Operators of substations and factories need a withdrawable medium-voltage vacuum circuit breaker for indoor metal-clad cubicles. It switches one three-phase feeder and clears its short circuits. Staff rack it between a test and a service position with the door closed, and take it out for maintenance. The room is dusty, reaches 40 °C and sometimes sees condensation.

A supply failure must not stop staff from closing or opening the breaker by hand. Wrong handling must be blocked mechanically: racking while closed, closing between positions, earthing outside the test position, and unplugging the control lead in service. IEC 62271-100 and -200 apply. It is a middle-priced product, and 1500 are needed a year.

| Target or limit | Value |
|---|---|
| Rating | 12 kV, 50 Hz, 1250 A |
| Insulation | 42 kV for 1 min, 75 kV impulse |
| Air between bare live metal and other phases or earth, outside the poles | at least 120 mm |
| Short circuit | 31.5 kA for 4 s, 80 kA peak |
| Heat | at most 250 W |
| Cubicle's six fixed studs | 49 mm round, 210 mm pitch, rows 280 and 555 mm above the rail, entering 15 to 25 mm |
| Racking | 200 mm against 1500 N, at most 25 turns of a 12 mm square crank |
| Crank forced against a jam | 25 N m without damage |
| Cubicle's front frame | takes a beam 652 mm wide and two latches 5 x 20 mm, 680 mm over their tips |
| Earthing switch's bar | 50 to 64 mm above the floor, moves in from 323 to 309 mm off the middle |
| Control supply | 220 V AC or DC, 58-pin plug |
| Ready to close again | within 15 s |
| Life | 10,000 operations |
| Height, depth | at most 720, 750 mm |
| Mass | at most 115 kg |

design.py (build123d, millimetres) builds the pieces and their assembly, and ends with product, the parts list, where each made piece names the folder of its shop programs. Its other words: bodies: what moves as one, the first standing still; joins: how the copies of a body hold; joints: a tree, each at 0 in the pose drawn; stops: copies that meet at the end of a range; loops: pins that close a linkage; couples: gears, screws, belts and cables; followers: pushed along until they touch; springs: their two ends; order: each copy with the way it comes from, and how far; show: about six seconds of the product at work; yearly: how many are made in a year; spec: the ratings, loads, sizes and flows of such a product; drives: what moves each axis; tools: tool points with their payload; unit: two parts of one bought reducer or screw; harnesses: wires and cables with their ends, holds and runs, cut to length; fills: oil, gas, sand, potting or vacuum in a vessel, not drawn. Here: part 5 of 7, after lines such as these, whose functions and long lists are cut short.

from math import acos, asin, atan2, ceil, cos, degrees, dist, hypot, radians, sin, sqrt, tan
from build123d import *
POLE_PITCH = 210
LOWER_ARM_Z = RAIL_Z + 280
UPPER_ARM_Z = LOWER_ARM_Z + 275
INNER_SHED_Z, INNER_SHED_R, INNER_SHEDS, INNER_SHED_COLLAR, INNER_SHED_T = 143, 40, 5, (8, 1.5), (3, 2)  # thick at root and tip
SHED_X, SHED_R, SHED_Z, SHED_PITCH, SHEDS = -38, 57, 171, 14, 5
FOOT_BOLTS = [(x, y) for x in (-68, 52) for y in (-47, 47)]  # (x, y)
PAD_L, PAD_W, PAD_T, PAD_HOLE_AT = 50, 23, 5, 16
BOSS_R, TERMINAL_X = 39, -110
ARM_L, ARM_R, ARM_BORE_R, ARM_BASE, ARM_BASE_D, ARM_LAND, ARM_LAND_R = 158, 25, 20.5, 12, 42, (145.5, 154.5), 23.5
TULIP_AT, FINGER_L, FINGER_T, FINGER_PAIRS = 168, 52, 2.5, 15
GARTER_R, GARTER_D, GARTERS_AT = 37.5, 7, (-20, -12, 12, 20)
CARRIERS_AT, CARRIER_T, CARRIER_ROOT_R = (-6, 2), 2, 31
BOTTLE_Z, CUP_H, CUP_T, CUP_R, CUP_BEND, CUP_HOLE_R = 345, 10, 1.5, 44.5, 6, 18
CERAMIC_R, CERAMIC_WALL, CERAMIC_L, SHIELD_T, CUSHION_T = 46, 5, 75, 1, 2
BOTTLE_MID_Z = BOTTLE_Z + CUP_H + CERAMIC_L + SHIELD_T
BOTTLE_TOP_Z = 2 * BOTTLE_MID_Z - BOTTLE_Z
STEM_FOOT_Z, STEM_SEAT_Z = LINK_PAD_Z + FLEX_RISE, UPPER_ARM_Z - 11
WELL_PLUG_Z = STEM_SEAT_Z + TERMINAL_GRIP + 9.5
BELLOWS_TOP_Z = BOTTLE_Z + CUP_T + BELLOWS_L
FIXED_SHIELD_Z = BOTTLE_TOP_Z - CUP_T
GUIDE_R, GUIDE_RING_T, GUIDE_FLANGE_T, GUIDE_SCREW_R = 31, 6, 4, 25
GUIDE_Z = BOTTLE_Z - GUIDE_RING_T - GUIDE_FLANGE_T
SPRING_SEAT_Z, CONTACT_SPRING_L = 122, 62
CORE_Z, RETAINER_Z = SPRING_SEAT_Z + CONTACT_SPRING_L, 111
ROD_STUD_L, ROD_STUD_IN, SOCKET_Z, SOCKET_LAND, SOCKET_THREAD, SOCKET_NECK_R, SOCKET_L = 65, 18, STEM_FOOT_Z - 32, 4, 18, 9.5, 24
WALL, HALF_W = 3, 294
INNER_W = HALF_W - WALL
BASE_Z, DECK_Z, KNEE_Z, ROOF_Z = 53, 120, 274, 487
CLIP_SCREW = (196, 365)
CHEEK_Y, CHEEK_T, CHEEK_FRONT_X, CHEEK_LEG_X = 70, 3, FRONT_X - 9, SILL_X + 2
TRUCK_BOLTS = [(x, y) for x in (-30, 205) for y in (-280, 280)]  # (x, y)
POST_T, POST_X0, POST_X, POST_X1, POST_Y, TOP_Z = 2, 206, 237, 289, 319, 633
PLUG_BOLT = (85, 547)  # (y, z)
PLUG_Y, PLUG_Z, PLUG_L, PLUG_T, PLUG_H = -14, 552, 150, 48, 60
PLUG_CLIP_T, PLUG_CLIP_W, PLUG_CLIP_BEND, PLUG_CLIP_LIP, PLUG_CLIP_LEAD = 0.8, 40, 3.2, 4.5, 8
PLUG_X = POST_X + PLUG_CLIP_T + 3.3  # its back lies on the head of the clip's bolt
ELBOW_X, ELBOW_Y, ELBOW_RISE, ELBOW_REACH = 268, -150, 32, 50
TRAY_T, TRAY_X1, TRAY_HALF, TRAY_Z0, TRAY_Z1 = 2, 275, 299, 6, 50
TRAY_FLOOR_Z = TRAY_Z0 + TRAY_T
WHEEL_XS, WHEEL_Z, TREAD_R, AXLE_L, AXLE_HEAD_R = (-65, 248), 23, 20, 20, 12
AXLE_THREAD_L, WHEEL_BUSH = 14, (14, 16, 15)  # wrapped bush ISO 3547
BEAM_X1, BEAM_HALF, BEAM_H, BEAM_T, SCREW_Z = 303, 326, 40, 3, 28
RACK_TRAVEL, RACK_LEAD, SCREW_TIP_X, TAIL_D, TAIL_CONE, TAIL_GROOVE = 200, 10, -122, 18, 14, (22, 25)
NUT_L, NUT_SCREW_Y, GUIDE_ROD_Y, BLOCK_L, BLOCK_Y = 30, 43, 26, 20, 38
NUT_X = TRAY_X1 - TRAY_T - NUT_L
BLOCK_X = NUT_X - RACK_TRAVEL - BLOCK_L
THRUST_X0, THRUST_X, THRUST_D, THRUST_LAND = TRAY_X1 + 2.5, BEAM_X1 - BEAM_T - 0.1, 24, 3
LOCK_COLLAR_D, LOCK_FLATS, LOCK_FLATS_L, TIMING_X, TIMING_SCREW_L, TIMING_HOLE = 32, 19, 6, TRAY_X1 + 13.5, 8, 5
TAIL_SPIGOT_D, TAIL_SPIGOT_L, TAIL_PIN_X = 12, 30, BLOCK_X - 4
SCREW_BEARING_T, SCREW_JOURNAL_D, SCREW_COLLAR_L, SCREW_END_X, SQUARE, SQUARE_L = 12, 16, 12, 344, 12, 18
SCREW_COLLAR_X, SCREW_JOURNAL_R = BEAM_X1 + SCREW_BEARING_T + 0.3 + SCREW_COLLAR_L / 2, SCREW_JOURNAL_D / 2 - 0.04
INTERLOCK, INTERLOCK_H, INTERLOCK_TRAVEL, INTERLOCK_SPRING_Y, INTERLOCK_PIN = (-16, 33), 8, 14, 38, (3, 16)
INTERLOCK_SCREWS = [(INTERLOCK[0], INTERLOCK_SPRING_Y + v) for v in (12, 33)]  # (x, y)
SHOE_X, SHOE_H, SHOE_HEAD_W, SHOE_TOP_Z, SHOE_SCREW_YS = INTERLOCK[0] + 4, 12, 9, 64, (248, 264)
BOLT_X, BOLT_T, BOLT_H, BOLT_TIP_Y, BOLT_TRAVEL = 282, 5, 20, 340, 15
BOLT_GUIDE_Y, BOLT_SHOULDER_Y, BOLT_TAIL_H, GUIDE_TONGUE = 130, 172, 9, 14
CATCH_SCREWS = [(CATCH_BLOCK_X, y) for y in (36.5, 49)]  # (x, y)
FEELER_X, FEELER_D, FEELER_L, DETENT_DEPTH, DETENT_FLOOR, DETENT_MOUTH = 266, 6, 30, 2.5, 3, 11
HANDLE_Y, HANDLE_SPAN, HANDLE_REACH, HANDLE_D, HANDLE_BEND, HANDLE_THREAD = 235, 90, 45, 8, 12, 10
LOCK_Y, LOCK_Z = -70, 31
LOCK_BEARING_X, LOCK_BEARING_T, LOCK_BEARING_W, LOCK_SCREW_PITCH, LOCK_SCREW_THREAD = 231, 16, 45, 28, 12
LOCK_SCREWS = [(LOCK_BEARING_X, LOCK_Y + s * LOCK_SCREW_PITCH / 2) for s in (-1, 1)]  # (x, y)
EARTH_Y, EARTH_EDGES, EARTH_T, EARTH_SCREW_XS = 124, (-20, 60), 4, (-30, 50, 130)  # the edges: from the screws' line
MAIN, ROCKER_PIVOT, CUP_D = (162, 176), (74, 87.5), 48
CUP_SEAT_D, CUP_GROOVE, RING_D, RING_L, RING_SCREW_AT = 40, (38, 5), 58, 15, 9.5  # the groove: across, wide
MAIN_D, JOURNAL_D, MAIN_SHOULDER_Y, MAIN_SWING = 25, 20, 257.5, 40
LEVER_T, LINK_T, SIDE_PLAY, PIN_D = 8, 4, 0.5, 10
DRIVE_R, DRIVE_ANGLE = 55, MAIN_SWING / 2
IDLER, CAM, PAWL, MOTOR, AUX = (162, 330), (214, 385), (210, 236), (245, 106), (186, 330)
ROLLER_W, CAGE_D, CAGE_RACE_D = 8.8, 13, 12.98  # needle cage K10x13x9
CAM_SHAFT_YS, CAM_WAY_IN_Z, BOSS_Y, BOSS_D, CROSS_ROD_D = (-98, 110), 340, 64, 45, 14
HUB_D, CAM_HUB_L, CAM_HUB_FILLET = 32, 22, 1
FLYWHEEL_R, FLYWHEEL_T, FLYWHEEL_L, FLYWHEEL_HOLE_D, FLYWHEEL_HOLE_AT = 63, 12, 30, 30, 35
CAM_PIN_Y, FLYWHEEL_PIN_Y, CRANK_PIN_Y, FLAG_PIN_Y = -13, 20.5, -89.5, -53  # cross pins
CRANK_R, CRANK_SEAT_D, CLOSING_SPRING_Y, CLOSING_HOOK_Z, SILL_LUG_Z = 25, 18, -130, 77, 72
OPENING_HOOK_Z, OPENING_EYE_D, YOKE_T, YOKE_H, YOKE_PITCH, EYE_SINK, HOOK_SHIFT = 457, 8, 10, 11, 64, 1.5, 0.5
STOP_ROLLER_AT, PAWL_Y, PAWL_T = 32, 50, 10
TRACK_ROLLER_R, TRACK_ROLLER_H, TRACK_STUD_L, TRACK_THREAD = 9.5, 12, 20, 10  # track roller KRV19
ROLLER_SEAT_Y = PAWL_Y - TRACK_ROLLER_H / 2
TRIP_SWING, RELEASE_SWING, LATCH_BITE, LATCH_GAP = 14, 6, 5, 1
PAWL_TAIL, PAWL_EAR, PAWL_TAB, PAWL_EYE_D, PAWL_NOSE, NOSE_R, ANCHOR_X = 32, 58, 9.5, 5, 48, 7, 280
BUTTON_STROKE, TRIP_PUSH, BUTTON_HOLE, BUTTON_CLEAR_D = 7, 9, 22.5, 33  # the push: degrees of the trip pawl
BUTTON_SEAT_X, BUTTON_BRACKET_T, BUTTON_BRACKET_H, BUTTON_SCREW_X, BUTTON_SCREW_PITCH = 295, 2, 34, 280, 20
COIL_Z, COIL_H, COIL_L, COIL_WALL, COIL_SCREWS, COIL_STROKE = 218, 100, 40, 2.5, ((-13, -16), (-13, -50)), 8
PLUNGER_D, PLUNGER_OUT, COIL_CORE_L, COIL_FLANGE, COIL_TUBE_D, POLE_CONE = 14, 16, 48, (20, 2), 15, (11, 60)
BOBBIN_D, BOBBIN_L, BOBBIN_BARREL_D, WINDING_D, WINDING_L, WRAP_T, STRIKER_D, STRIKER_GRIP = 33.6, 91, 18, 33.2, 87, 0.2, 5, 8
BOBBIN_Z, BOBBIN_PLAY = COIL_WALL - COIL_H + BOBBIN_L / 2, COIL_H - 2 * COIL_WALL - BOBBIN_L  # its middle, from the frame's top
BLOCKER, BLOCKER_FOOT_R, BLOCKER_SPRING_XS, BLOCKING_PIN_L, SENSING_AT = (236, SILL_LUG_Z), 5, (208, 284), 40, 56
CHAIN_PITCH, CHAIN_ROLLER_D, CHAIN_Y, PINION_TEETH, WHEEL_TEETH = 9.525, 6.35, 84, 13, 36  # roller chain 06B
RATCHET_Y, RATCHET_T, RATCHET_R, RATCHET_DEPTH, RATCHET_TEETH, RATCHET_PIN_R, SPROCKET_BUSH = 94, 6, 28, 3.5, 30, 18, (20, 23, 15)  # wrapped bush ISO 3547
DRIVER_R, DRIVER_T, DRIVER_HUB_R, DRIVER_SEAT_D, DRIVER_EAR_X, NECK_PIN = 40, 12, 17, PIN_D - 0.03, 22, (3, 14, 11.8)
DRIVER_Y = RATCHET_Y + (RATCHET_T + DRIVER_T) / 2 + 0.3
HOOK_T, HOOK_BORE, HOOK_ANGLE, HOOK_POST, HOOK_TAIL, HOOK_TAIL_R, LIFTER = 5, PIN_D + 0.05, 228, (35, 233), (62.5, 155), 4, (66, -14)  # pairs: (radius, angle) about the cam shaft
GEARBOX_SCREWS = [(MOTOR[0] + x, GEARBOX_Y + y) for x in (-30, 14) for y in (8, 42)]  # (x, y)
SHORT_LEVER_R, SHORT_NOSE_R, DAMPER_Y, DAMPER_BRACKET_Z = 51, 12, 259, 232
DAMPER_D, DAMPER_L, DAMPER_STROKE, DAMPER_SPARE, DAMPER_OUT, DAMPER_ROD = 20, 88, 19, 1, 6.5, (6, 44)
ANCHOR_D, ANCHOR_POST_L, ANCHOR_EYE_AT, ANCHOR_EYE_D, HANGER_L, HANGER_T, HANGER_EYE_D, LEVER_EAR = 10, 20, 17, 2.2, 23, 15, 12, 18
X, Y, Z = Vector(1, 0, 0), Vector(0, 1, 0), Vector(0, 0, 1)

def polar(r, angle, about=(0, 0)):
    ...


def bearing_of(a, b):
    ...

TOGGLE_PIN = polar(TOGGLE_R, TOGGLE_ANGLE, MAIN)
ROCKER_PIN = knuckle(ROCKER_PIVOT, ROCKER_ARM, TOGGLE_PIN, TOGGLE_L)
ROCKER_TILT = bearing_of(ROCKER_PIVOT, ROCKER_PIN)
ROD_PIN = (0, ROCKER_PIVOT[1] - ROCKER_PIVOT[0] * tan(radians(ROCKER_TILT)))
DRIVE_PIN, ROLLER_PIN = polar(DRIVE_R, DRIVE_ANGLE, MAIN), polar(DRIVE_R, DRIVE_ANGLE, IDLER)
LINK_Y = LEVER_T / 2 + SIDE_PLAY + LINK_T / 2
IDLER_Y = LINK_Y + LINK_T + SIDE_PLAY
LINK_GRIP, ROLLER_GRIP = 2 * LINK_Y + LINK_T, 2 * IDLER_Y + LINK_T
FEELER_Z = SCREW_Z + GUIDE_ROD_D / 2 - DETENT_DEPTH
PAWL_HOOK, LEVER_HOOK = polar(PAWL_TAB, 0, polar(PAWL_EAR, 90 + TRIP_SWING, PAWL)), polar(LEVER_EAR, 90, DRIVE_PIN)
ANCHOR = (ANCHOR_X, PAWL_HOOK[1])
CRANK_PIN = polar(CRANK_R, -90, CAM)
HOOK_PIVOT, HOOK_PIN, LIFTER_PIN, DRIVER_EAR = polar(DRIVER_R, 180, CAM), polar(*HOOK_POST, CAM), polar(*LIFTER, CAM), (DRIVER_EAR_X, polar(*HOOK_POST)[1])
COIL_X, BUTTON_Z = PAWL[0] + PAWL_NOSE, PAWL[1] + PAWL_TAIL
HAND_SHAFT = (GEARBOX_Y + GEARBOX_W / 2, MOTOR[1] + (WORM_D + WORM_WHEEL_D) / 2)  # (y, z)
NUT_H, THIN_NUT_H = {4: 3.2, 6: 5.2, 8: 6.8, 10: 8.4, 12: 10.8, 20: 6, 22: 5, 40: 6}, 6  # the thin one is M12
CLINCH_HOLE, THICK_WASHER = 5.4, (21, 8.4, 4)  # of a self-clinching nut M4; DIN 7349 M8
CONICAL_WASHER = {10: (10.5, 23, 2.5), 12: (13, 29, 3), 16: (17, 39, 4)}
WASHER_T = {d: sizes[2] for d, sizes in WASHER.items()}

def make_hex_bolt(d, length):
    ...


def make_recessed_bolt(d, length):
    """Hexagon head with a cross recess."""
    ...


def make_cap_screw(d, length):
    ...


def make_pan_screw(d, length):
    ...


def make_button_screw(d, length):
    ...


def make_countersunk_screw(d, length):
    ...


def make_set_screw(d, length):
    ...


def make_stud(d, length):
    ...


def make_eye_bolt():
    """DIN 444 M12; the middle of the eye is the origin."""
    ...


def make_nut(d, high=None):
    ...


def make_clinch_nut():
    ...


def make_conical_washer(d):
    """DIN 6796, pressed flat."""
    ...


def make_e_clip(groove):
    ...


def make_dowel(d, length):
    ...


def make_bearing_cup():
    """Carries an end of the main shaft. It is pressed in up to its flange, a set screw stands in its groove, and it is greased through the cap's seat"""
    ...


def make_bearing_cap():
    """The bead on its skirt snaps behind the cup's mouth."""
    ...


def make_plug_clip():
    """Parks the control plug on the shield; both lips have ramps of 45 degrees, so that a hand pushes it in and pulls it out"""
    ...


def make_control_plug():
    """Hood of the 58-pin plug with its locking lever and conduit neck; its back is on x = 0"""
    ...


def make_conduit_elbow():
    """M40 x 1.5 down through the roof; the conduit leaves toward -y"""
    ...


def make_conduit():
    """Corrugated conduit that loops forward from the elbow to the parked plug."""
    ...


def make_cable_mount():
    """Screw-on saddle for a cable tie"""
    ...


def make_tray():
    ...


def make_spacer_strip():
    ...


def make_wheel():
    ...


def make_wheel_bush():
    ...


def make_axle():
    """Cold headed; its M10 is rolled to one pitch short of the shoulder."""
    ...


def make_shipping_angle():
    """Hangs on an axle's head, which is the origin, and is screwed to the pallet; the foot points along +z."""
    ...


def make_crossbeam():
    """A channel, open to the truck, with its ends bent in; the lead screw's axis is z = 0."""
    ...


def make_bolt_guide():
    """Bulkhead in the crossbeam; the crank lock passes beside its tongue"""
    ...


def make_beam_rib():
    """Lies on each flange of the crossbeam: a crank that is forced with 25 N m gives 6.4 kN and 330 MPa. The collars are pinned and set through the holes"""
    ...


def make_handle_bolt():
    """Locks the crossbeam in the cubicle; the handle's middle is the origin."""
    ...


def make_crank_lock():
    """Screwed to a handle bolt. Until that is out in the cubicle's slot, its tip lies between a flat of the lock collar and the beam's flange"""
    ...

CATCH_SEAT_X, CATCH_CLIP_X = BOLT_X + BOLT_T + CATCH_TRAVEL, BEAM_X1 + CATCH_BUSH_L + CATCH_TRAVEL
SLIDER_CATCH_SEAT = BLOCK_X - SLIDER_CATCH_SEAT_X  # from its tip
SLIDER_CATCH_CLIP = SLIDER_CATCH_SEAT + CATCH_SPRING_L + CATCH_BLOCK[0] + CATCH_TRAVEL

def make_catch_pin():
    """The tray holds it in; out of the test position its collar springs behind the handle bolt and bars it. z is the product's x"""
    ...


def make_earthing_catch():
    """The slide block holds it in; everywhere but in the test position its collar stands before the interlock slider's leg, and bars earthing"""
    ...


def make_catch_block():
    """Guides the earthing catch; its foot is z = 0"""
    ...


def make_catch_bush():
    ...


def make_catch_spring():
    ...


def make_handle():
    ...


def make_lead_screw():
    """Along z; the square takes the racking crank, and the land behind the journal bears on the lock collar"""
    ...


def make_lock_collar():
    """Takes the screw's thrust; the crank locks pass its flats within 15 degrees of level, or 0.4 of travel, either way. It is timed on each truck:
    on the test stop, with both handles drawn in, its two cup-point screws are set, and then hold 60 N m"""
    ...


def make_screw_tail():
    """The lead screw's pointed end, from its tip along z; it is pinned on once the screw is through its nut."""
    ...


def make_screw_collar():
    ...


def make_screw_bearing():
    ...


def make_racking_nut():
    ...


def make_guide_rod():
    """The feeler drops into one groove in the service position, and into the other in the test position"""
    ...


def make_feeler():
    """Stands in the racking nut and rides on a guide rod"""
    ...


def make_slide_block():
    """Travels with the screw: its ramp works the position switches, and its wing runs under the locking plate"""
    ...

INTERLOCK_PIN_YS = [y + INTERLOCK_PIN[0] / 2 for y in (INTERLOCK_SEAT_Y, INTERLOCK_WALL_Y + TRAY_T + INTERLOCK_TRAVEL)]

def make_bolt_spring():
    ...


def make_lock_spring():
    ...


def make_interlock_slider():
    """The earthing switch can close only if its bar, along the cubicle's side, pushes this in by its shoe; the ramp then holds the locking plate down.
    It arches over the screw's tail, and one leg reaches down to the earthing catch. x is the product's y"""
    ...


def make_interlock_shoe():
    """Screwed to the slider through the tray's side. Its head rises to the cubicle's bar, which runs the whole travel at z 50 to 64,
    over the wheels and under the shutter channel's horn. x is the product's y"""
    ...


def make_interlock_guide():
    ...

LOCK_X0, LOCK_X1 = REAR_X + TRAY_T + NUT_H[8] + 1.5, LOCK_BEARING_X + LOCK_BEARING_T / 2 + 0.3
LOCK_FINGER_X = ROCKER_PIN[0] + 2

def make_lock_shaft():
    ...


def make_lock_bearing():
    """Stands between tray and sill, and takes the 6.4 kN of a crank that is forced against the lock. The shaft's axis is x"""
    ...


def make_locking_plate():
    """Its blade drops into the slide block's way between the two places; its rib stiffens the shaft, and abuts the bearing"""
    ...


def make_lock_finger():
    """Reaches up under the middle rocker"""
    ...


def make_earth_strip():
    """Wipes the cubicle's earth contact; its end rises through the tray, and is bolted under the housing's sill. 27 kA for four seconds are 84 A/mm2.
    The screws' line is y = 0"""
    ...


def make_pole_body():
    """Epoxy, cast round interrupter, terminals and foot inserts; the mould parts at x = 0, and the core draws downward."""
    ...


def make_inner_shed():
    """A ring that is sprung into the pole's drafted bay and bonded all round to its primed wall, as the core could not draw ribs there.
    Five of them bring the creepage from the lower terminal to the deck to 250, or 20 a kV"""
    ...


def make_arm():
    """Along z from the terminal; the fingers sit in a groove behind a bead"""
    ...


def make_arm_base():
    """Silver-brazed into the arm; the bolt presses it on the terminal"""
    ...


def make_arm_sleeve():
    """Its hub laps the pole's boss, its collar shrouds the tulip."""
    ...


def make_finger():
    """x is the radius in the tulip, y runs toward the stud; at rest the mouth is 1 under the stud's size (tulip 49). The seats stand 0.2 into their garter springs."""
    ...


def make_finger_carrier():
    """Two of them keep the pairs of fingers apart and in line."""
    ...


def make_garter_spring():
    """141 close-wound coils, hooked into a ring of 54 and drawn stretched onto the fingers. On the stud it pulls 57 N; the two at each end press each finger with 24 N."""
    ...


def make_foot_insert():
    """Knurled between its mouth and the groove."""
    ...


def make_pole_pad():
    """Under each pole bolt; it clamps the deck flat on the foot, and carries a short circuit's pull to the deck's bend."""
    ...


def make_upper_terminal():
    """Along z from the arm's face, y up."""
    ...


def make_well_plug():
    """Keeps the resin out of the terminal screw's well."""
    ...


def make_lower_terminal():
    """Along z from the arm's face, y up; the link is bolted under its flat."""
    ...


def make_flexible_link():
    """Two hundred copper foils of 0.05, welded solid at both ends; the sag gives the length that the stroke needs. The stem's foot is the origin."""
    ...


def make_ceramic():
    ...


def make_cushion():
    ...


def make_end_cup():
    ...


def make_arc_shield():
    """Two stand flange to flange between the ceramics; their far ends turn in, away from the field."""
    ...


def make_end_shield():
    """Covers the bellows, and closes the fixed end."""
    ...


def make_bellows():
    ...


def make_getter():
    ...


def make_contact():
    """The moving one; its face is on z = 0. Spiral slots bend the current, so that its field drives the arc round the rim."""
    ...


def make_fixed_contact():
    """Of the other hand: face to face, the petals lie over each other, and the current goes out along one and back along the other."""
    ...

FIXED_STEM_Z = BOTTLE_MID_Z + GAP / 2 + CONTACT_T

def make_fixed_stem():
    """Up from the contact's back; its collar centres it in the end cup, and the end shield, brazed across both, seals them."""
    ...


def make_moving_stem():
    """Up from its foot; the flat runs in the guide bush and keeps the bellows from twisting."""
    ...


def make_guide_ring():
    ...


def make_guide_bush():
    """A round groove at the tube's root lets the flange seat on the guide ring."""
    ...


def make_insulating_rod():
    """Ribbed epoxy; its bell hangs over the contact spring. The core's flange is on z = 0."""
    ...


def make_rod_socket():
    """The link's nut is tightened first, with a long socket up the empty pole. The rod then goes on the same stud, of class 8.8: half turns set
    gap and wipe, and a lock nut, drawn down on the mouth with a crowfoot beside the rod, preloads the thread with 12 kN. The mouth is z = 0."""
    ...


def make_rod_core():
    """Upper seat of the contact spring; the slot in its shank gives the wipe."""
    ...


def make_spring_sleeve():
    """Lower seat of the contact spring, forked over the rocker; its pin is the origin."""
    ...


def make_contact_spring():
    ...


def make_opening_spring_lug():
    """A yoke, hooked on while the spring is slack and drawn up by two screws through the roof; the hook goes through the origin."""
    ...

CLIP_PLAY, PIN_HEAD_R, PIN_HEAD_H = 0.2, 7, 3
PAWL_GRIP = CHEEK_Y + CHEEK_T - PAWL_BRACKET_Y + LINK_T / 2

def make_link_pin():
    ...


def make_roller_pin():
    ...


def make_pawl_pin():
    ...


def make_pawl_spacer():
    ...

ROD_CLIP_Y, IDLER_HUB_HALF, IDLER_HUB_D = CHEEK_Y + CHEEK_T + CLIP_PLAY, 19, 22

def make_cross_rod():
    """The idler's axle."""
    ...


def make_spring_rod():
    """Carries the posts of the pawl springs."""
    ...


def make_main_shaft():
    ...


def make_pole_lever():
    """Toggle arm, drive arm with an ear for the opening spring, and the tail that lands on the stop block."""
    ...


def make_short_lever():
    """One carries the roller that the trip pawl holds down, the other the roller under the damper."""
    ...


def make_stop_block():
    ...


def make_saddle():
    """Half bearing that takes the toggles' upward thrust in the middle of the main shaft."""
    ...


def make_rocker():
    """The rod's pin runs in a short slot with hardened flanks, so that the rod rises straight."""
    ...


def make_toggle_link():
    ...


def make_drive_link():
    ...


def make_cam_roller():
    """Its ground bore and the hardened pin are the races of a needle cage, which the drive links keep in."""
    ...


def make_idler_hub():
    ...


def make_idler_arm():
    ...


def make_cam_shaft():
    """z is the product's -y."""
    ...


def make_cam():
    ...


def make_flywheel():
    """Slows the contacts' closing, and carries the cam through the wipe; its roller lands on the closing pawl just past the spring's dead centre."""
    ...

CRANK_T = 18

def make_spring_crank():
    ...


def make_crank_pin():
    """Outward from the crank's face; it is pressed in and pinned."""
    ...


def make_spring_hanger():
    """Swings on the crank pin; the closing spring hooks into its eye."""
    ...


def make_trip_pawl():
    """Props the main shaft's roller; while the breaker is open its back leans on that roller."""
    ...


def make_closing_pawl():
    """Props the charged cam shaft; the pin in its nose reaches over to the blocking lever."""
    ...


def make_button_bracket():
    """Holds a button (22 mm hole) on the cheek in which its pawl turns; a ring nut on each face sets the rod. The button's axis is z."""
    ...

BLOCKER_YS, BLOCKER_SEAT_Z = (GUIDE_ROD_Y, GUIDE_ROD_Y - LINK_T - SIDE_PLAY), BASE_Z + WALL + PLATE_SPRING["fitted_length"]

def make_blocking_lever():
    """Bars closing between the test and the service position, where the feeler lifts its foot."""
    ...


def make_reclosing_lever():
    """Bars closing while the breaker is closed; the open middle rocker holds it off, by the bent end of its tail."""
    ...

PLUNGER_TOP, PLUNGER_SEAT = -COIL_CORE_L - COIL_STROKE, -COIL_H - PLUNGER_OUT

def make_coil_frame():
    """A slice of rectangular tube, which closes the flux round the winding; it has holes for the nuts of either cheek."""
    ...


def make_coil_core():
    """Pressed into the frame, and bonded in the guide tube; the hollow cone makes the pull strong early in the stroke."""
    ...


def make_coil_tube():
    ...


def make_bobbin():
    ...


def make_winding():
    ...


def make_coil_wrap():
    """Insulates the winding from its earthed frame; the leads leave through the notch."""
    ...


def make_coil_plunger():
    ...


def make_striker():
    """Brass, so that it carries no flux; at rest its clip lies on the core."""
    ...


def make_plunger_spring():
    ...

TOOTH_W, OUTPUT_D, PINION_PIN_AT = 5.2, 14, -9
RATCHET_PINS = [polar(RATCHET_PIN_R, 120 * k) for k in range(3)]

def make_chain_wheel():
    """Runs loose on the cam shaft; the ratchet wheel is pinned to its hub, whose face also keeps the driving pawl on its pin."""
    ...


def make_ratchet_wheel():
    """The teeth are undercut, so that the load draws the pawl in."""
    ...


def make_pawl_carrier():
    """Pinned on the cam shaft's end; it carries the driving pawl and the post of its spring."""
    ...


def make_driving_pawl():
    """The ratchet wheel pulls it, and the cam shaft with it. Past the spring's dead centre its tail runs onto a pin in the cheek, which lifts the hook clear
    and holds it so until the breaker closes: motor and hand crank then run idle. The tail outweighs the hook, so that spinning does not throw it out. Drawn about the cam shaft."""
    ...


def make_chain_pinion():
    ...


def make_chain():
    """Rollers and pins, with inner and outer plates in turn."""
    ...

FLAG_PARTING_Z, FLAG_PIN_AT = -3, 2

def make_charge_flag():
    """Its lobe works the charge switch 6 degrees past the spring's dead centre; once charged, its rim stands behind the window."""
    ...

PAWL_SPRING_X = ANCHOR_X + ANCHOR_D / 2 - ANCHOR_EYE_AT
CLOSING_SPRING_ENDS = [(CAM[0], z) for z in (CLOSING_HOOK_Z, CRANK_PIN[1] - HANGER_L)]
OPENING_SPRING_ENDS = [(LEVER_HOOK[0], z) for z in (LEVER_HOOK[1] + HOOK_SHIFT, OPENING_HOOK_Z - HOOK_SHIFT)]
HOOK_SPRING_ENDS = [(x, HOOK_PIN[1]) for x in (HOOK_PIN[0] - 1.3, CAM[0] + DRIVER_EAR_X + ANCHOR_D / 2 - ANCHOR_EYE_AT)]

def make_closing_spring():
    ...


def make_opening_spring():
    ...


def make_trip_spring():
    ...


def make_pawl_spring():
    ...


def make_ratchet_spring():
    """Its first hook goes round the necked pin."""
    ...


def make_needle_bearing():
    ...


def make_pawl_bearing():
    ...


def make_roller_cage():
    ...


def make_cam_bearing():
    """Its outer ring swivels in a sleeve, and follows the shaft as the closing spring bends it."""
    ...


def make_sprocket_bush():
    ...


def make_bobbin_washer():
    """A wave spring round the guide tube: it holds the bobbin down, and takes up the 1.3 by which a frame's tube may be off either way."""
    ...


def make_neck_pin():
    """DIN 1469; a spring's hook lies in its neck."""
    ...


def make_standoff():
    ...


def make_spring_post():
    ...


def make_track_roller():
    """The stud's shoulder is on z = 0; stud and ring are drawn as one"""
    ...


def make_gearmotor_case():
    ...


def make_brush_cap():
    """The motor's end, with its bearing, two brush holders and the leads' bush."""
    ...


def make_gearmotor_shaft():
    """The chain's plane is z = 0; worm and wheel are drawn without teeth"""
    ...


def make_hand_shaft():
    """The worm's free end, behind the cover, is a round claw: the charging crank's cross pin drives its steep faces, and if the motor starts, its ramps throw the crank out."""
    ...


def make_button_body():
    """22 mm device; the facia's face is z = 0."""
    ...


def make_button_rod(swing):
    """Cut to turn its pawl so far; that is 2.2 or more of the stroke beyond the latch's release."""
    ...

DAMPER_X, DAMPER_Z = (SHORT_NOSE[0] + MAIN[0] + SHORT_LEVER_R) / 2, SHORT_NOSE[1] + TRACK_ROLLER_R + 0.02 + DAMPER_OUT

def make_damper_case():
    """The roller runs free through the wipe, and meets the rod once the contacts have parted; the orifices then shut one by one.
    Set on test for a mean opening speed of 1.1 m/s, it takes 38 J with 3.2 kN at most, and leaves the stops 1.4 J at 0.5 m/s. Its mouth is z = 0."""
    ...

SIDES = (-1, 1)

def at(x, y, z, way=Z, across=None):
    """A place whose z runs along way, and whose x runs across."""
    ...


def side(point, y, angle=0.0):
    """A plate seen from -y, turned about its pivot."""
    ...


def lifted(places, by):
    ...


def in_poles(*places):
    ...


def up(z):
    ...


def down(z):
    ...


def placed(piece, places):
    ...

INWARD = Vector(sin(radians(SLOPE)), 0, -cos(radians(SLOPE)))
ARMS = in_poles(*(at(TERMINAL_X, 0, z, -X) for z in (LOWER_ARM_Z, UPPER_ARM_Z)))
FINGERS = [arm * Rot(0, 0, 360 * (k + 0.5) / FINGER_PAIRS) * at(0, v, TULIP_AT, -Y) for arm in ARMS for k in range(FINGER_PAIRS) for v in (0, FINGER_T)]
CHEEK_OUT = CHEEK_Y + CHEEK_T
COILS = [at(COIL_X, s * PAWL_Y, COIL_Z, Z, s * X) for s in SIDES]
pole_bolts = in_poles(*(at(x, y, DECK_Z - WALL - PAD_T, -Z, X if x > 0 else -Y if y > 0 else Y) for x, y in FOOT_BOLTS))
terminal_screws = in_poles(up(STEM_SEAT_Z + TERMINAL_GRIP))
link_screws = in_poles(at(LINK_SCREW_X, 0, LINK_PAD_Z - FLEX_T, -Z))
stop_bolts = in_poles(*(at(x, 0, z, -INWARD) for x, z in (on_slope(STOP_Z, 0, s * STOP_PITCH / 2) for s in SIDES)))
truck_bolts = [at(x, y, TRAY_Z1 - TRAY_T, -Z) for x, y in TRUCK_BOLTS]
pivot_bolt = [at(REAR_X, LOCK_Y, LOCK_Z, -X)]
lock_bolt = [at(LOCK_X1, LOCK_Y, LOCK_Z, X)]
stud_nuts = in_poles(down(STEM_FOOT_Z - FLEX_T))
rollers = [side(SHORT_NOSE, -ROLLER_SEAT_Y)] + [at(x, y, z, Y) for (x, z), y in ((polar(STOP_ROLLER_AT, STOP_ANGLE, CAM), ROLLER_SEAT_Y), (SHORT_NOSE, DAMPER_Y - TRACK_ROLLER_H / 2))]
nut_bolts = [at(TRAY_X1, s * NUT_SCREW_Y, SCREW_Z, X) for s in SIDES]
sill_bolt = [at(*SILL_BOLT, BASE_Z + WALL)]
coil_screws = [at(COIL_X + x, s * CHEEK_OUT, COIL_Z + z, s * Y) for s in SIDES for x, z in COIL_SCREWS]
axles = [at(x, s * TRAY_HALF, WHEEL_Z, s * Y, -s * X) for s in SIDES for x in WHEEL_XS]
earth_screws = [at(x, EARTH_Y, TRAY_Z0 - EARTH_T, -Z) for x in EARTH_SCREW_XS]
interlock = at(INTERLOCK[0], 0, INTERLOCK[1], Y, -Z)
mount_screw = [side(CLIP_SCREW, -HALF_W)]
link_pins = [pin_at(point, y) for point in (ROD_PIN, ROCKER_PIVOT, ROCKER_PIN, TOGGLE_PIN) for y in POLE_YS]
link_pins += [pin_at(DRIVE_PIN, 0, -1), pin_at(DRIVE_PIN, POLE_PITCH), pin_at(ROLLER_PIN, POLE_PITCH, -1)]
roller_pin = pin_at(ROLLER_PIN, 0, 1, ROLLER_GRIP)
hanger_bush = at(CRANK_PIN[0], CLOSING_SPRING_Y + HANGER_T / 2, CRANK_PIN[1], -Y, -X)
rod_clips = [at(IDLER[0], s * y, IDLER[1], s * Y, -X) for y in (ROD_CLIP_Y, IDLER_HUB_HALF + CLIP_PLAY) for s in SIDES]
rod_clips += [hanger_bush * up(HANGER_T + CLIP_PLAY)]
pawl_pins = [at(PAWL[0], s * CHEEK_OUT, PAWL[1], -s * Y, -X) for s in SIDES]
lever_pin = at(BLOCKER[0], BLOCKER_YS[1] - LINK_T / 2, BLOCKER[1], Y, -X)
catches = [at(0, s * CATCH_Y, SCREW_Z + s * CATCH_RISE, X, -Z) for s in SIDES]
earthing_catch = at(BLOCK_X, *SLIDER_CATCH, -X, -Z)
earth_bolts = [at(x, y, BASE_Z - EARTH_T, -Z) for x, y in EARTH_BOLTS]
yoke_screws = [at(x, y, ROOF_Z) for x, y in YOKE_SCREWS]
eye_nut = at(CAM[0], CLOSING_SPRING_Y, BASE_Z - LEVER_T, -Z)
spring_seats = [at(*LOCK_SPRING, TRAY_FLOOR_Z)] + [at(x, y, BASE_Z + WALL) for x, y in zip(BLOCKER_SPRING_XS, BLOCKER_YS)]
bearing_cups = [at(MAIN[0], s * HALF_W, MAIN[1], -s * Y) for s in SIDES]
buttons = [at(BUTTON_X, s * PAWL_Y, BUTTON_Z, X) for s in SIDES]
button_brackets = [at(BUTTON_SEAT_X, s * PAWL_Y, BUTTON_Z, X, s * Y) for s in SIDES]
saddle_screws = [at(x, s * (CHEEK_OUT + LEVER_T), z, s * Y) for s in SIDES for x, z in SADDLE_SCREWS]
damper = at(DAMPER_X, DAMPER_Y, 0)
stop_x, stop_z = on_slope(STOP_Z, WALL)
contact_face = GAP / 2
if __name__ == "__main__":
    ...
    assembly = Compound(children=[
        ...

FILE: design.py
        Pos(ELBOW_X, ELBOW_Y, ROOF_Z) * make_conduit_elbow(),  # Conduit elbow-1
        at(ELBOW_X, ELBOW_Y, ROOF_Z - WALL, -Z, Y) * make_nut(40),  # Elbow nut-1
        make_conduit(),  # Conduit-1

        Pos(PLUG_X, PLUG_Y, PLUG_Z) * make_control_plug(),  # Control plug-1
        Pos(POST_X, PLUG_BOLT[0], PLUG_Z) * make_plug_clip(),  # Plug clip-1
        at(POST_X + PLUG_CLIP_T, *PLUG_BOLT, X) * make_button_screw(6, 16),  # Clip bolt-1
        at(CLIP_SCREW[0], -INNER_W, CLIP_SCREW[1], Y) * make_cable_mount(),  # Cable mount-1
        *placed(make_pan_screw(5, 10), lifted(mount_screw, WASHER_T[5])),  # Mount screw
        # Truck
        make_tray(),  # Tray-1
        *placed(make_spacer_strip(), [Pos(0, y, TRAY_Z1) for x, y in TRUCK_BOLTS[:2]]),  # Spacer strip
        *placed(make_hex_bolt(8, 20), lifted(truck_bolts, WASHER_T[8])),  # Truck bolt
        *placed(make_axle(), axles),  # Axle
        *placed(make_nut(10), lifted(axles, -TRAY_T - NUT_H[10])),  # Axle nut
        *placed(make_wheel(), lifted(axles, 0.3)),  # Wheel
        *placed(make_wheel_bush(), lifted(axles, (AXLE_L - WHEEL_BUSH[2]) / 2)),  # Wheel bush
        *placed(make_shipping_angle(), lifted(axles, AXLE_L)),  # Shipping angle
        Pos(0, EARTH_Y, 0) * make_earth_strip(),  # Earth strip-1
        *placed(make_conical_washer(10), earth_bolts),  # Bond washer
        *placed(make_hex_bolt(10, 20), lifted(earth_bolts, CONICAL_WASHER[10][2])),  # Bond bolt
        *placed(make_countersunk_screw(4, 12), earth_screws),  # Earth screw
        *placed(make_nut(4), lifted(earth_screws, -EARTH_T - TRAY_T - NUT_H[4])),  # Earth nut
        at(NUT_X, 0, SCREW_Z, X) * make_racking_nut(),  # Racking nut-1
        *placed(make_hex_bolt(8, 20), lifted(nut_bolts + sill_bolt, WASHER_T[8])),  # Racking bolt
        at(0, 0, SCREW_Z, X) * make_lead_screw(),  # Lead screw-1
        at(THRUST_X0, 0, SCREW_Z, X) * make_lock_collar(),  # Lock collar-1
        *placed(make_set_screw(6, TIMING_SCREW_L), lifted([at(TIMING_X, 0, SCREW_Z, way) for way in (Z, Y)], SCREW_JOURNAL_R + TIMING_SCREW_L)),  # Timing screw
        at(SCREW_TIP_X, 0, SCREW_Z, X) * make_screw_tail(),  # Screw tail-1
        Pos(TAIL_PIN_X, 0, SCREW_Z - TAIL_D / 2) * make_dowel(4, TAIL_D),  # Tail pin-1
        at(SCREW_COLLAR_X, 0, SCREW_Z, X) * make_screw_collar(),  # Screw collar-1
        Pos(SCREW_COLLAR_X, 0, SCREW_Z - 13) * make_dowel(5, 26),  # Collar pin-1
        up(SCREW_Z) * make_crossbeam(),  # Crossbeam-1
        *placed(make_beam_rib(), [at(TRAY_X1, 0, SCREW_Z + s * BEAM_H / 2, s * Z) for s in SIDES]),  # Beam rib
        at(BEAM_X1, 0, SCREW_Z, X) * make_screw_bearing(),  # Screw bearing-1
        *placed(make_guide_rod(), [at(BLOCK_X + BLOCK_L, s * GUIDE_ROD_Y, SCREW_Z, X) for s in SIDES]),  # Guide rod
        *placed(make_cap_screw(6, 25), [at(BEAM_X1 + SCREW_BEARING_T, s * GUIDE_ROD_Y, SCREW_Z, X) for s in SIDES]),  # Beam screw
        Pos(BLOCK_X, 0, SCREW_Z) * make_slide_block(),  # Slide block-1
        *placed(make_cap_screw(6, 30), [at(BLOCK_X, s * GUIDE_ROD_Y, SCREW_Z, -X) for s in SIDES]),  # Block screw
        *placed(make_bolt_guide(), [side((BOLT_X, SCREW_Z), s * (BOLT_GUIDE_Y - WALL / 2)) for s in SIDES]),  # Bolt guide
        *placed(make_handle_bolt(), [at(BOLT_X, s * HANDLE_Y, SCREW_Z, X, s * Y) for s in SIDES]),  # Handle bolt
        *placed(make_bolt_spring(), [at(BOLT_X + BOLT_T / 2, s * BOLT_GUIDE_Y, SCREW_Z, s * Y) for s in SIDES] + [interlock * up(INTERLOCK_SPRING_Y)]),  # Bolt spring
        *placed(make_handle(), [at(BOLT_X + BOLT_T, s * HANDLE_Y, SCREW_Z, X) for s in SIDES]),  # Handle
        *placed(make_crank_lock(), [at(BOLT_X, s * HANDLE_Y, SCREW_Z, X, s * Y) for s in SIDES]),  # Crank lock
        *placed(make_button_screw(4, 16), [at(BOLT_X - LINK_T, s * HANDLE_Y + k * HANDLE_SPAN / 2, SCREW_Z, -X) for s in SIDES for k in SIDES]),  # Handle screw
        *placed(make_catch_bush(), lifted(catches, BEAM_X1)),  # Catch bush
        *placed(make_catch_pin(), catches),  # Catch pin
        *placed(make_catch_spring(), lifted(catches, CATCH_SEAT_X) + [earthing_catch * up(SLIDER_CATCH_SEAT)]),  # Catch spring
        *placed(make_e_clip(5), lifted(catches, CATCH_CLIP_X) + [earthing_catch * up(SLIDER_CATCH_CLIP)]),  # Catch clip
        earthing_catch * make_earthing_catch(),  # Earthing catch-1
        up(TRAY_FLOOR_Z) * make_catch_block(),  # Catch block-1
        *placed(make_pan_screw(4, 10), [at(x, y, TRAY_Z0, -Z) for x, y in CATCH_SCREWS]),  # Catch screw
        Pos(FEELER_X, GUIDE_ROD_Y, FEELER_Z) * make_feeler(),  # Feeler-1
        at(LOCK_X0, LOCK_Y, LOCK_Z, X) * make_lock_shaft(),  # Lock shaft-1
        Pos(0, LOCK_Y, LOCK_Z) * make_locking_plate(),  # Locking plate-1
        at(LOCK_FINGER_X, LOCK_Y, LOCK_Z, X) * make_lock_finger(),  # Lock finger-1
        *placed(make_hex_bolt(8, 20), lifted(pivot_bolt, WASHER_T[8])),  # Pivot bolt
        *placed(make_nut(8), lifted(pivot_bolt, -TRAY_T - NUT_H[8])),  # Pivot nut
        Pos(LOCK_BEARING_X, LOCK_Y, LOCK_Z) * make_lock_bearing(),  # Lock bearing-1
        *placed(make_button_screw(6, 12), [at(x, y, TRAY_Z0, -Z) for x, y in LOCK_SCREWS]),  # Floor screw
        *placed(make_hex_bolt(6, 12), [at(x, y, BASE_Z + WALL) for x, y in LOCK_SCREWS]),  # Sill bolt
        *placed(make_hex_bolt(8, 16), lifted(lock_bolt, THICK_WASHER[2])),  # Lock bolt
        *placed(make_lock_spring(), spring_seats),  # Lock spring
        spring_seats[0] * down(-TRAY_T) * make_pan_screw(4, 10),  # Seat screw-1
        spring_seats[0] * make_nut(4),  # Seat nut-1
        *placed(make_standoff(), lifted(spring_seats[1:], -WALL)),  # Seat standoff
        make_interlock_guide(),  # Interlock guide-1
        *placed(make_pan_screw(4, 10), [at(x, y, TRAY_Z0, -Z) for x, y in INTERLOCK_SCREWS]),  # Interlock screw
        *placed(make_nut(4), [at(x, y, TRAY_FLOOR_Z + TRAY_T) for x, y in INTERLOCK_SCREWS]),  # Interlock nut
        at(INTERLOCK[0], 0, INTERLOCK[1], X) * make_interlock_slider(),  # Interlock slider-1
        at(SHOE_X, 0, INTERLOCK[1], X) * make_interlock_shoe(),  # Interlock shoe-1
        *placed(make_pan_screw(4, 10), [at(SHOE_X + LINK_T / 2, y, INTERLOCK[1], X) for y in SHOE_SCREW_YS]),  # Shoe screw
        *placed(make_dowel(*INTERLOCK_PIN), [at(INTERLOCK[0] - INTERLOCK_PIN[1] / 2, y, INTERLOCK[1], X) for y in INTERLOCK_PIN_YS]),  # Interlock pin
        # Poles
        *placed(make_pole_body(), in_poles(up(0))),  # Pole body
        *placed(make_inner_shed(), in_poles(*(up(INNER_SHED_Z + k * SHED_PITCH) for k in range(INNER_SHEDS)))),  # Inner shed
        *placed(make_foot_insert(), in_poles(*(Pos(x, y, DECK_Z) for x, y in FOOT_BOLTS))),  # Foot insert
        *placed(make_pole_pad(), lifted(pole_bolts, -PAD_T)),  # Pole pad
        *placed(make_hex_bolt(10, 25), lifted(pole_bolts, WASHER_T[10])),  # Pole bolt
        *placed(make_upper_terminal(), in_poles(at(TERMINAL_X, 0, UPPER_ARM_Z, X))),  # Upper terminal
        *placed(make_conical_washer(10), terminal_screws),  # Terminal washer
        *placed(make_hex_bolt(10, 35), lifted(terminal_screws, CONICAL_WASHER[10][2])),  # Terminal screw
        *placed(make_well_plug(), in_poles(up(WELL_PLUG_Z))),  # Well plug
        *placed(make_lower_terminal(), in_poles(at(TERMINAL_X, 0, LOWER_ARM_Z, X))),  # Lower terminal
        *placed(make_flexible_link(), in_poles(up(STEM_FOOT_Z))),  # Flexible link
        *placed(make_conical_washer(10), link_screws),  # Link washer
        *placed(make_cap_screw(10, 30), lifted(link_screws, CONICAL_WASHER[10][2])),  # Link screw
        *placed(make_cushion(), in_poles(up(BOTTLE_Z + CUP_H))),  # Cushion
        *placed(make_ceramic(), in_poles(up(BOTTLE_Z + CUP_H), up(BOTTLE_MID_Z + SHIELD_T))),  # Ceramic
        *placed(make_end_cup(), in_poles(up(BOTTLE_Z), down(BOTTLE_TOP_Z))),  # End cup
        *placed(make_arc_shield(), in_poles(down(BOTTLE_MID_Z), up(BOTTLE_MID_Z))),  # Arc shield
        *placed(make_end_shield(), in_poles(down(BELLOWS_TOP_Z + SHIELD_T), down(FIXED_SHIELD_Z))),  # End shield
        *placed(make_getter(), in_poles(down(FIXED_SHIELD_Z - SHIELD_T))),  # Getter
        *placed(make_bellows(), in_poles(up(BOTTLE_Z + CUP_T))),  # Bellows
        *placed(make_contact(), in_poles(down(BOTTLE_MID_Z - contact_face))),  # Contact
        *placed(make_fixed_contact(), in_poles(up(BOTTLE_MID_Z + contact_face))),  # Fixed contact
        *placed(make_fixed_stem(), in_poles(up(FIXED_STEM_Z))),  # Fixed stem
        *placed(make_moving_stem(), in_poles(up(STEM_FOOT_Z))),  # Moving stem
        *placed(make_guide_ring(), in_poles(up(BOTTLE_Z - GUIDE_RING_T))),  # Guide ring
        *placed(make_guide_bush(), in_poles(up(GUIDE_Z))),  # Guide bush
        *placed(make_cap_screw(4, 8), in_poles(*(at(*polar(GUIDE_SCREW_R, 120 * k), GUIDE_Z, -Z) for k in range(3)))),  # Guide screw
        *placed(make_stud(12, ROD_STUD_L), in_poles(down(STEM_FOOT_Z + ROD_STUD_IN - ROD_STUD_L))),  # Rod stud
        *placed(make_conical_washer(12), stud_nuts),  # Rod washer
        *placed(make_nut(12), lifted(stud_nuts, CONICAL_WASHER[12][2])),  # Rod nut
        *placed(make_nut(12, THIN_NUT_H), in_poles(up(SOCKET_Z))),  # Socket nut
        *placed(make_rod_socket(), in_poles(up(SOCKET_Z))),  # Rod socket
        *placed(make_insulating_rod(), in_poles(up(CORE_Z))),  # Insulating rod
        *placed(make_rod_core(), in_poles(up(CORE_Z))),  # Rod core
        *placed(make_contact_spring(), in_poles(up(SPRING_SEAT_Z))),  # Contact spring
        *placed(make_spring_sleeve(), in_poles(up(ROD_PIN[1]))),  # Spring sleeve
        *placed(make_dowel(6, 24), in_poles(side((0, RETAINER_Z), 12))),  # Retaining pin
        # Arms and tulips
        *placed(make_arm(), ARMS),  # Arm
        *placed(make_arm_base(), ARMS),  # Arm base
        *placed(make_conical_washer(16), lifted(ARMS, ARM_BASE)),  # Arm washer
        *placed(make_cap_screw(16, 40), lifted(ARMS, ARM_BASE + CONICAL_WASHER[16][2])),  # Arm bolt
        *placed(make_arm_sleeve(), ARMS),  # Arm sleeve
        *placed(make_finger(), FINGERS),  # Finger
        *placed(make_finger_carrier(), [arm * up(TULIP_AT + v) * Rot(0, 0, 180 / FINGER_PAIRS) for arm in ARMS for v in CARRIERS_AT]),  # Finger carrier
        *placed(make_garter_spring(), [arm * up(TULIP_AT + v) for arm in ARMS for v in GARTERS_AT]),  # Garter spring
        # Main shaft and linkage
        side(MAIN, 0) * make_main_shaft(),  # Main shaft-1
        *placed(make_pole_lever(), in_poles(side(MAIN, 0))),  # Pole lever
        *placed(make_short_lever(), [side(MAIN, y, DRIVE_ANGLE) for y in (LEVER_T / 2 - ROLLER_SEAT_Y, DAMPER_Y - (TRACK_ROLLER_H + LEVER_T) / 2)]),  # Short lever
        *placed(make_bearing_cup(), bearing_cups),  # Bearing cup
        *placed(make_bearing_cap(), bearing_cups),  # Bearing cap
        *placed(make_set_screw(5, 10), [at(MAIN[0], s * (INNER_W - RING_SCREW_AT), MAIN[1] - RING_D / 2, -Z) for s in SIDES]),  # Cup screw
        *placed(make_needle_bearing(), [at(MAIN[0], s * (MAIN_SHOULDER_Y + SIDE_PLAY), MAIN[1], s * Y) for s in SIDES]),  # Needle bearing
        *placed(make_saddle(), [side(MAIN, s * (CHEEK_OUT + LEVER_T / 2)) for s in SIDES]),  # Saddle
        *placed(make_cap_screw(8, 20), saddle_screws),  # Saddle screw
        *placed(make_nut(8), lifted(saddle_screws, -LEVER_T - CHEEK_T - NUT_H[8])),  # Saddle nut
        *placed(make_stop_block(), in_poles(at(stop_x, 0, stop_z, INWARD))),  # Stop block
        *placed(make_recessed_bolt(8, 16), lifted(stop_bolts, WASHER_T[8])),  # Stop bolt
        *placed(make_rocker(), in_poles(side(ROCKER_PIVOT, 0, ROCKER_TILT))),  # Rocker
        *placed(make_toggle_link(), in_poles(*(side(ROCKER_PIN, s * LINK_Y, bearing_of(ROCKER_PIN, TOGGLE_PIN)) for s in SIDES))),  # Toggle link
        *placed(make_drive_link(), [side(DRIVE_PIN, y + s * LINK_Y, 90) for y in (0, POLE_PITCH) for s in SIDES]),  # Drive link
        *placed(make_link_pin(), link_pins + [lever_pin]),  # Link pin
        roller_pin * make_roller_pin(),  # Roller pin-1
        *placed(make_e_clip(8), lifted(link_pins, LINK_GRIP + CLIP_PLAY) + lifted([roller_pin], ROLLER_GRIP + CLIP_PLAY)),  # Pin clip
        side(ROLLER_PIN, ROLLER_W / 2) * make_cam_roller(),  # Cam roller-1
        side(ROLLER_PIN, ROLLER_W / 2) * make_roller_cage(),  # Roller cage-1
        *placed(make_idler_arm(), [side(IDLER, s * IDLER_Y, DRIVE_ANGLE) for s in SIDES]),  # Idler arm
        side(IDLER, IDLER_HUB_HALF) * make_idler_hub(),  # Idler hub-1
        *placed(make_wheel_bush(), lifted([at(IDLER[0], s * IDLER_HUB_HALF, IDLER[1], -s * Y) for s in SIDES], 0.5) + [hanger_bush]),  # Plain bush
        side(IDLER, 0) * make_cross_rod(),  # Cross rod-1
        *placed(make_e_clip(12), rod_clips),  # Rod clip
        at(LEVER_HOOK[0], -POLE_PITCH, OPENING_SPRING_ENDS[0][1], Z, Y) * make_opening_spring(),  # Opening spring-1
        side((LEVER_HOOK[0], OPENING_HOOK_Z), -POLE_PITCH) * make_opening_spring_lug(),  # Opening spring lug-1
        *placed(make_hex_bolt(6, 90), lifted(yoke_screws, WASHER_T[6])),  # Tension screw
        *placed(make_nut(6), lifted(yoke_screws, -WALL - NUT_H[6])),  # Tension nut
        damper * up(DAMPER_Z) * make_damper_case(),  # Damper case-1
        damper * up(DAMPER_Z - DAMPER_OUT) * make_dowel(*DAMPER_ROD),  # Damper rod-1
        *placed(make_nut(DAMPER_D), [damper * down(DAMPER_BRACKET_Z), damper * up(DAMPER_BRACKET_Z + WALL)]),  # Damper nut
        # Charging
        make_gearmotor_case(),  # Gearmotor case-1
        make_brush_cap(),  # Brush cap-1
        side(MOTOR, CHAIN_Y) * make_gearmotor_shaft(),  # Gearmotor shaft-1
        at(MOTOR[0] - 20, *HAND_SHAFT, X) * make_hand_shaft(),  # Hand shaft-1
        *placed(make_hex_bolt(6, 12), [at(x, y, BASE_Z, -Z) for x, y in GEARBOX_SCREWS]),  # Gearmotor bolt
        side(MOTOR, CHAIN_Y) * make_chain_pinion(),  # Chain pinion-1
        at(MOTOR[0] - 13, CHAIN_Y - PINION_PIN_AT, MOTOR[1], X) * make_dowel(4, 26),  # Pinion pin-1
        side((0, 0), CHAIN_Y) * make_chain(),  # Chain-1
        side(CAM, CHAIN_Y) * make_chain_wheel(),  # Chain wheel-1
        side(CAM, RATCHET_Y + RATCHET_T / 2 - 0.5) * make_sprocket_bush(),  # Sprocket bush-1
        side(CAM, RATCHET_Y) * make_ratchet_wheel(),  # Ratchet wheel-1
        *placed(make_dowel(4, 16), [side(CAM, RATCHET_Y + RATCHET_T / 2) * Pos(*place) for place in RATCHET_PINS]),  # Ratchet pin
        side(CAM, DRIVER_Y) * make_pawl_carrier(),  # Pawl carrier-1
        side(HOOK_PIVOT, DRIVER_Y + DRIVER_T / 2) * make_dowel(PIN_D, 18),  # Carrier pin-1
        side(CAM, RATCHET_Y) * make_driving_pawl(),  # Driving pawl-1
        at(HOOK_PIN[0], RATCHET_Y - HOOK_T / 2, HOOK_PIN[1], Y) * make_neck_pin(),  # Neck pin-1
        at(HOOK_SPRING_ENDS[0][0], DRIVER_Y, HOOK_PIN[1], X, Z) * make_ratchet_spring(),  # Ratchet spring-1

        *placed(make_cam_bearing(), [at(CAM[0], s * BOSS_Y, CAM[1], s * Y) for s in SIDES]),  # Cam bearing
        side(CAM, 0) * make_cam_shaft(),  # Cam shaft-1
        side(CAM, 0) * make_cam(),  # Cam-1
        side(CAM, ROLLER_SEAT_Y) * make_flywheel(),  # Flywheel-1
        side(CAM, CRANK_PIN_Y) * make_spring_crank(),  # Spring crank-1
        side(CRANK_PIN, CRANK_PIN_Y - CRANK_T / 2) * make_crank_pin(),  # Crank pin-1
        at(CRANK_PIN[0] - HUB_D / 2, CRANK_PIN_Y, CRANK_PIN[1], X) * make_dowel(4, HUB_D),  # Keeper pin-1
        side(CRANK_PIN, CLOSING_SPRING_Y) * make_spring_hanger(),  # Spring hanger-1
        *placed(make_dowel(6, HUB_D), [at(CAM[0] - HUB_D / 2, y, CAM[1], X) for y in (CAM_PIN_Y, FLYWHEEL_PIN_Y, CRANK_PIN_Y)] + [at(CAM[0], DRIVER_Y, CAM[1] - HUB_D / 2)]),  # Cross pin
        side(CAM, FLAG_PIN_Y + FLAG_PIN_AT) * make_charge_flag(),  # Charge flag-1
        at(CAM[0] - 13, FLAG_PIN_Y, CAM[1], X) * make_dowel(4, 26),  # Flag pin-1
        at(CAM[0], CLOSING_SPRING_Y, CLOSING_SPRING_ENDS[0][1], Z, Y) * make_closing_spring(),  # Closing spring-1
        at(CAM[0], CLOSING_SPRING_Y, CLOSING_HOOK_Z) * make_eye_bolt(),  # Eye bolt-1
        eye_nut * up(WASHER_T[12]) * make_nut(12),  # Eye nut-1
        eye_nut * down(-LEVER_T) * make_nut(12, THIN_NUT_H),  # Jam nut-1
        # Latches and releases
        side(PAWL, -PAWL_Y, TRIP_SWING) * make_trip_pawl(),  # Trip pawl-1
        side(PAWL, PAWL_Y) * make_closing_pawl(),  # Closing pawl-1
        *placed(make_pawl_bearing(), [side(PAWL, s * PAWL_Y + PAWL_T / 2) for s in SIDES]),  # Pawl bearing
        *placed(make_pawl_spacer(), lifted(pawl_pins, CHEEK_T)),  # Pawl spacer
        *placed(make_pawl_pin(), pawl_pins),  # Pawl pin
        side((COIL_X, PAWL[1]), PAWL_Y + PAWL_T / 2) * make_dowel(6, BLOCKING_PIN_L),  # Blocking pin-1
        side(BLOCKER, BLOCKER_YS[0]) * make_blocking_lever(),  # Blocking lever-1
        side(BLOCKER, BLOCKER_YS[1]) * make_reclosing_lever(),  # Reclosing lever-1
        *placed(make_e_clip(8), lifted(pawl_pins, PAWL_GRIP + CLIP_PLAY) + lifted([lever_pin], LINK_GRIP + CLIP_PLAY)),  # Pivot clip
        *placed(make_track_roller(), rollers),  # Track roller
        *placed(make_nut(8), [roller * down(-FLYWHEEL_T) for roller in rollers]),  # Roller nut
        side(ANCHOR, 0) * make_spring_rod(),  # Spring rod-1
        *placed(make_e_clip(8), [at(ANCHOR_X, s * ROD_CLIP_Y, ANCHOR[1], s * Y, -X) for s in SIDES]),  # Anchor clip
        *placed(make_spring_post(), [at(ANCHOR_X + ANCHOR_D / 2, s * PAWL_Y, ANCHOR[1], -X) for s in SIDES] + [at(HOOK_SPRING_ENDS[1][0] + ANCHOR_EYE_AT, DRIVER_Y, HOOK_PIN[1], -X, Z)]),  # Spring post
        at(PAWL_SPRING_X, -PAWL_Y, ANCHOR[1], -X) * make_trip_spring(),  # Trip spring-1
        at(PAWL_SPRING_X, PAWL_Y, ANCHOR[1], -X) * make_pawl_spring(),  # Pawl spring-1
        *placed(make_coil_frame(), COILS),  # Coil frame
        *placed(make_coil_core(), COILS),  # Coil core
        *placed(make_coil_tube(), lifted(COILS, -COIL_H)),  # Coil tube
        *placed(make_bobbin(), lifted(COILS, BOBBIN_Z)),  # Bobbin
        *placed(make_winding(), lifted(COILS, BOBBIN_Z)),  # Winding
        *placed(make_coil_wrap(), [Pos(COIL_X, s * PAWL_Y, COIL_Z + BOBBIN_Z) for s in SIDES]),  # Coil wrap
        *placed(make_bobbin_washer(), lifted(COILS, BOBBIN_Z + BOBBIN_L / 2)),  # Bobbin washer
        *placed(make_coil_plunger(), COILS),  # Coil plunger
        *placed(make_striker(), COILS),  # Striker
        *placed(make_e_clip(4), lifted(COILS, COIL_FLANGE[1])),  # Striker clip
        *placed(make_plunger_spring(), lifted(COILS, PLUNGER_SEAT)),  # Plunger spring
        *placed(make_clinch_nut(), [screw * down(-CHEEK_T - COIL_WALL) for screw in coil_screws]),  # Coil nut
        *placed(make_pan_screw(4, 8), coil_screws),  # Coil screw
        *placed(make_button_body(), buttons),  # Button body
        buttons[0] * make_button_rod(TRIP_PUSH),  # Trip button-1
        buttons[1] * make_button_rod(RELEASE_SWING),  # Closing button-1
        *placed(make_button_bracket(), button_brackets),  # Button bracket
        *placed(make_nut(22), lifted(button_brackets, -BUTTON_BRACKET_T - NUT_H[22]) + button_brackets),  # Button nut
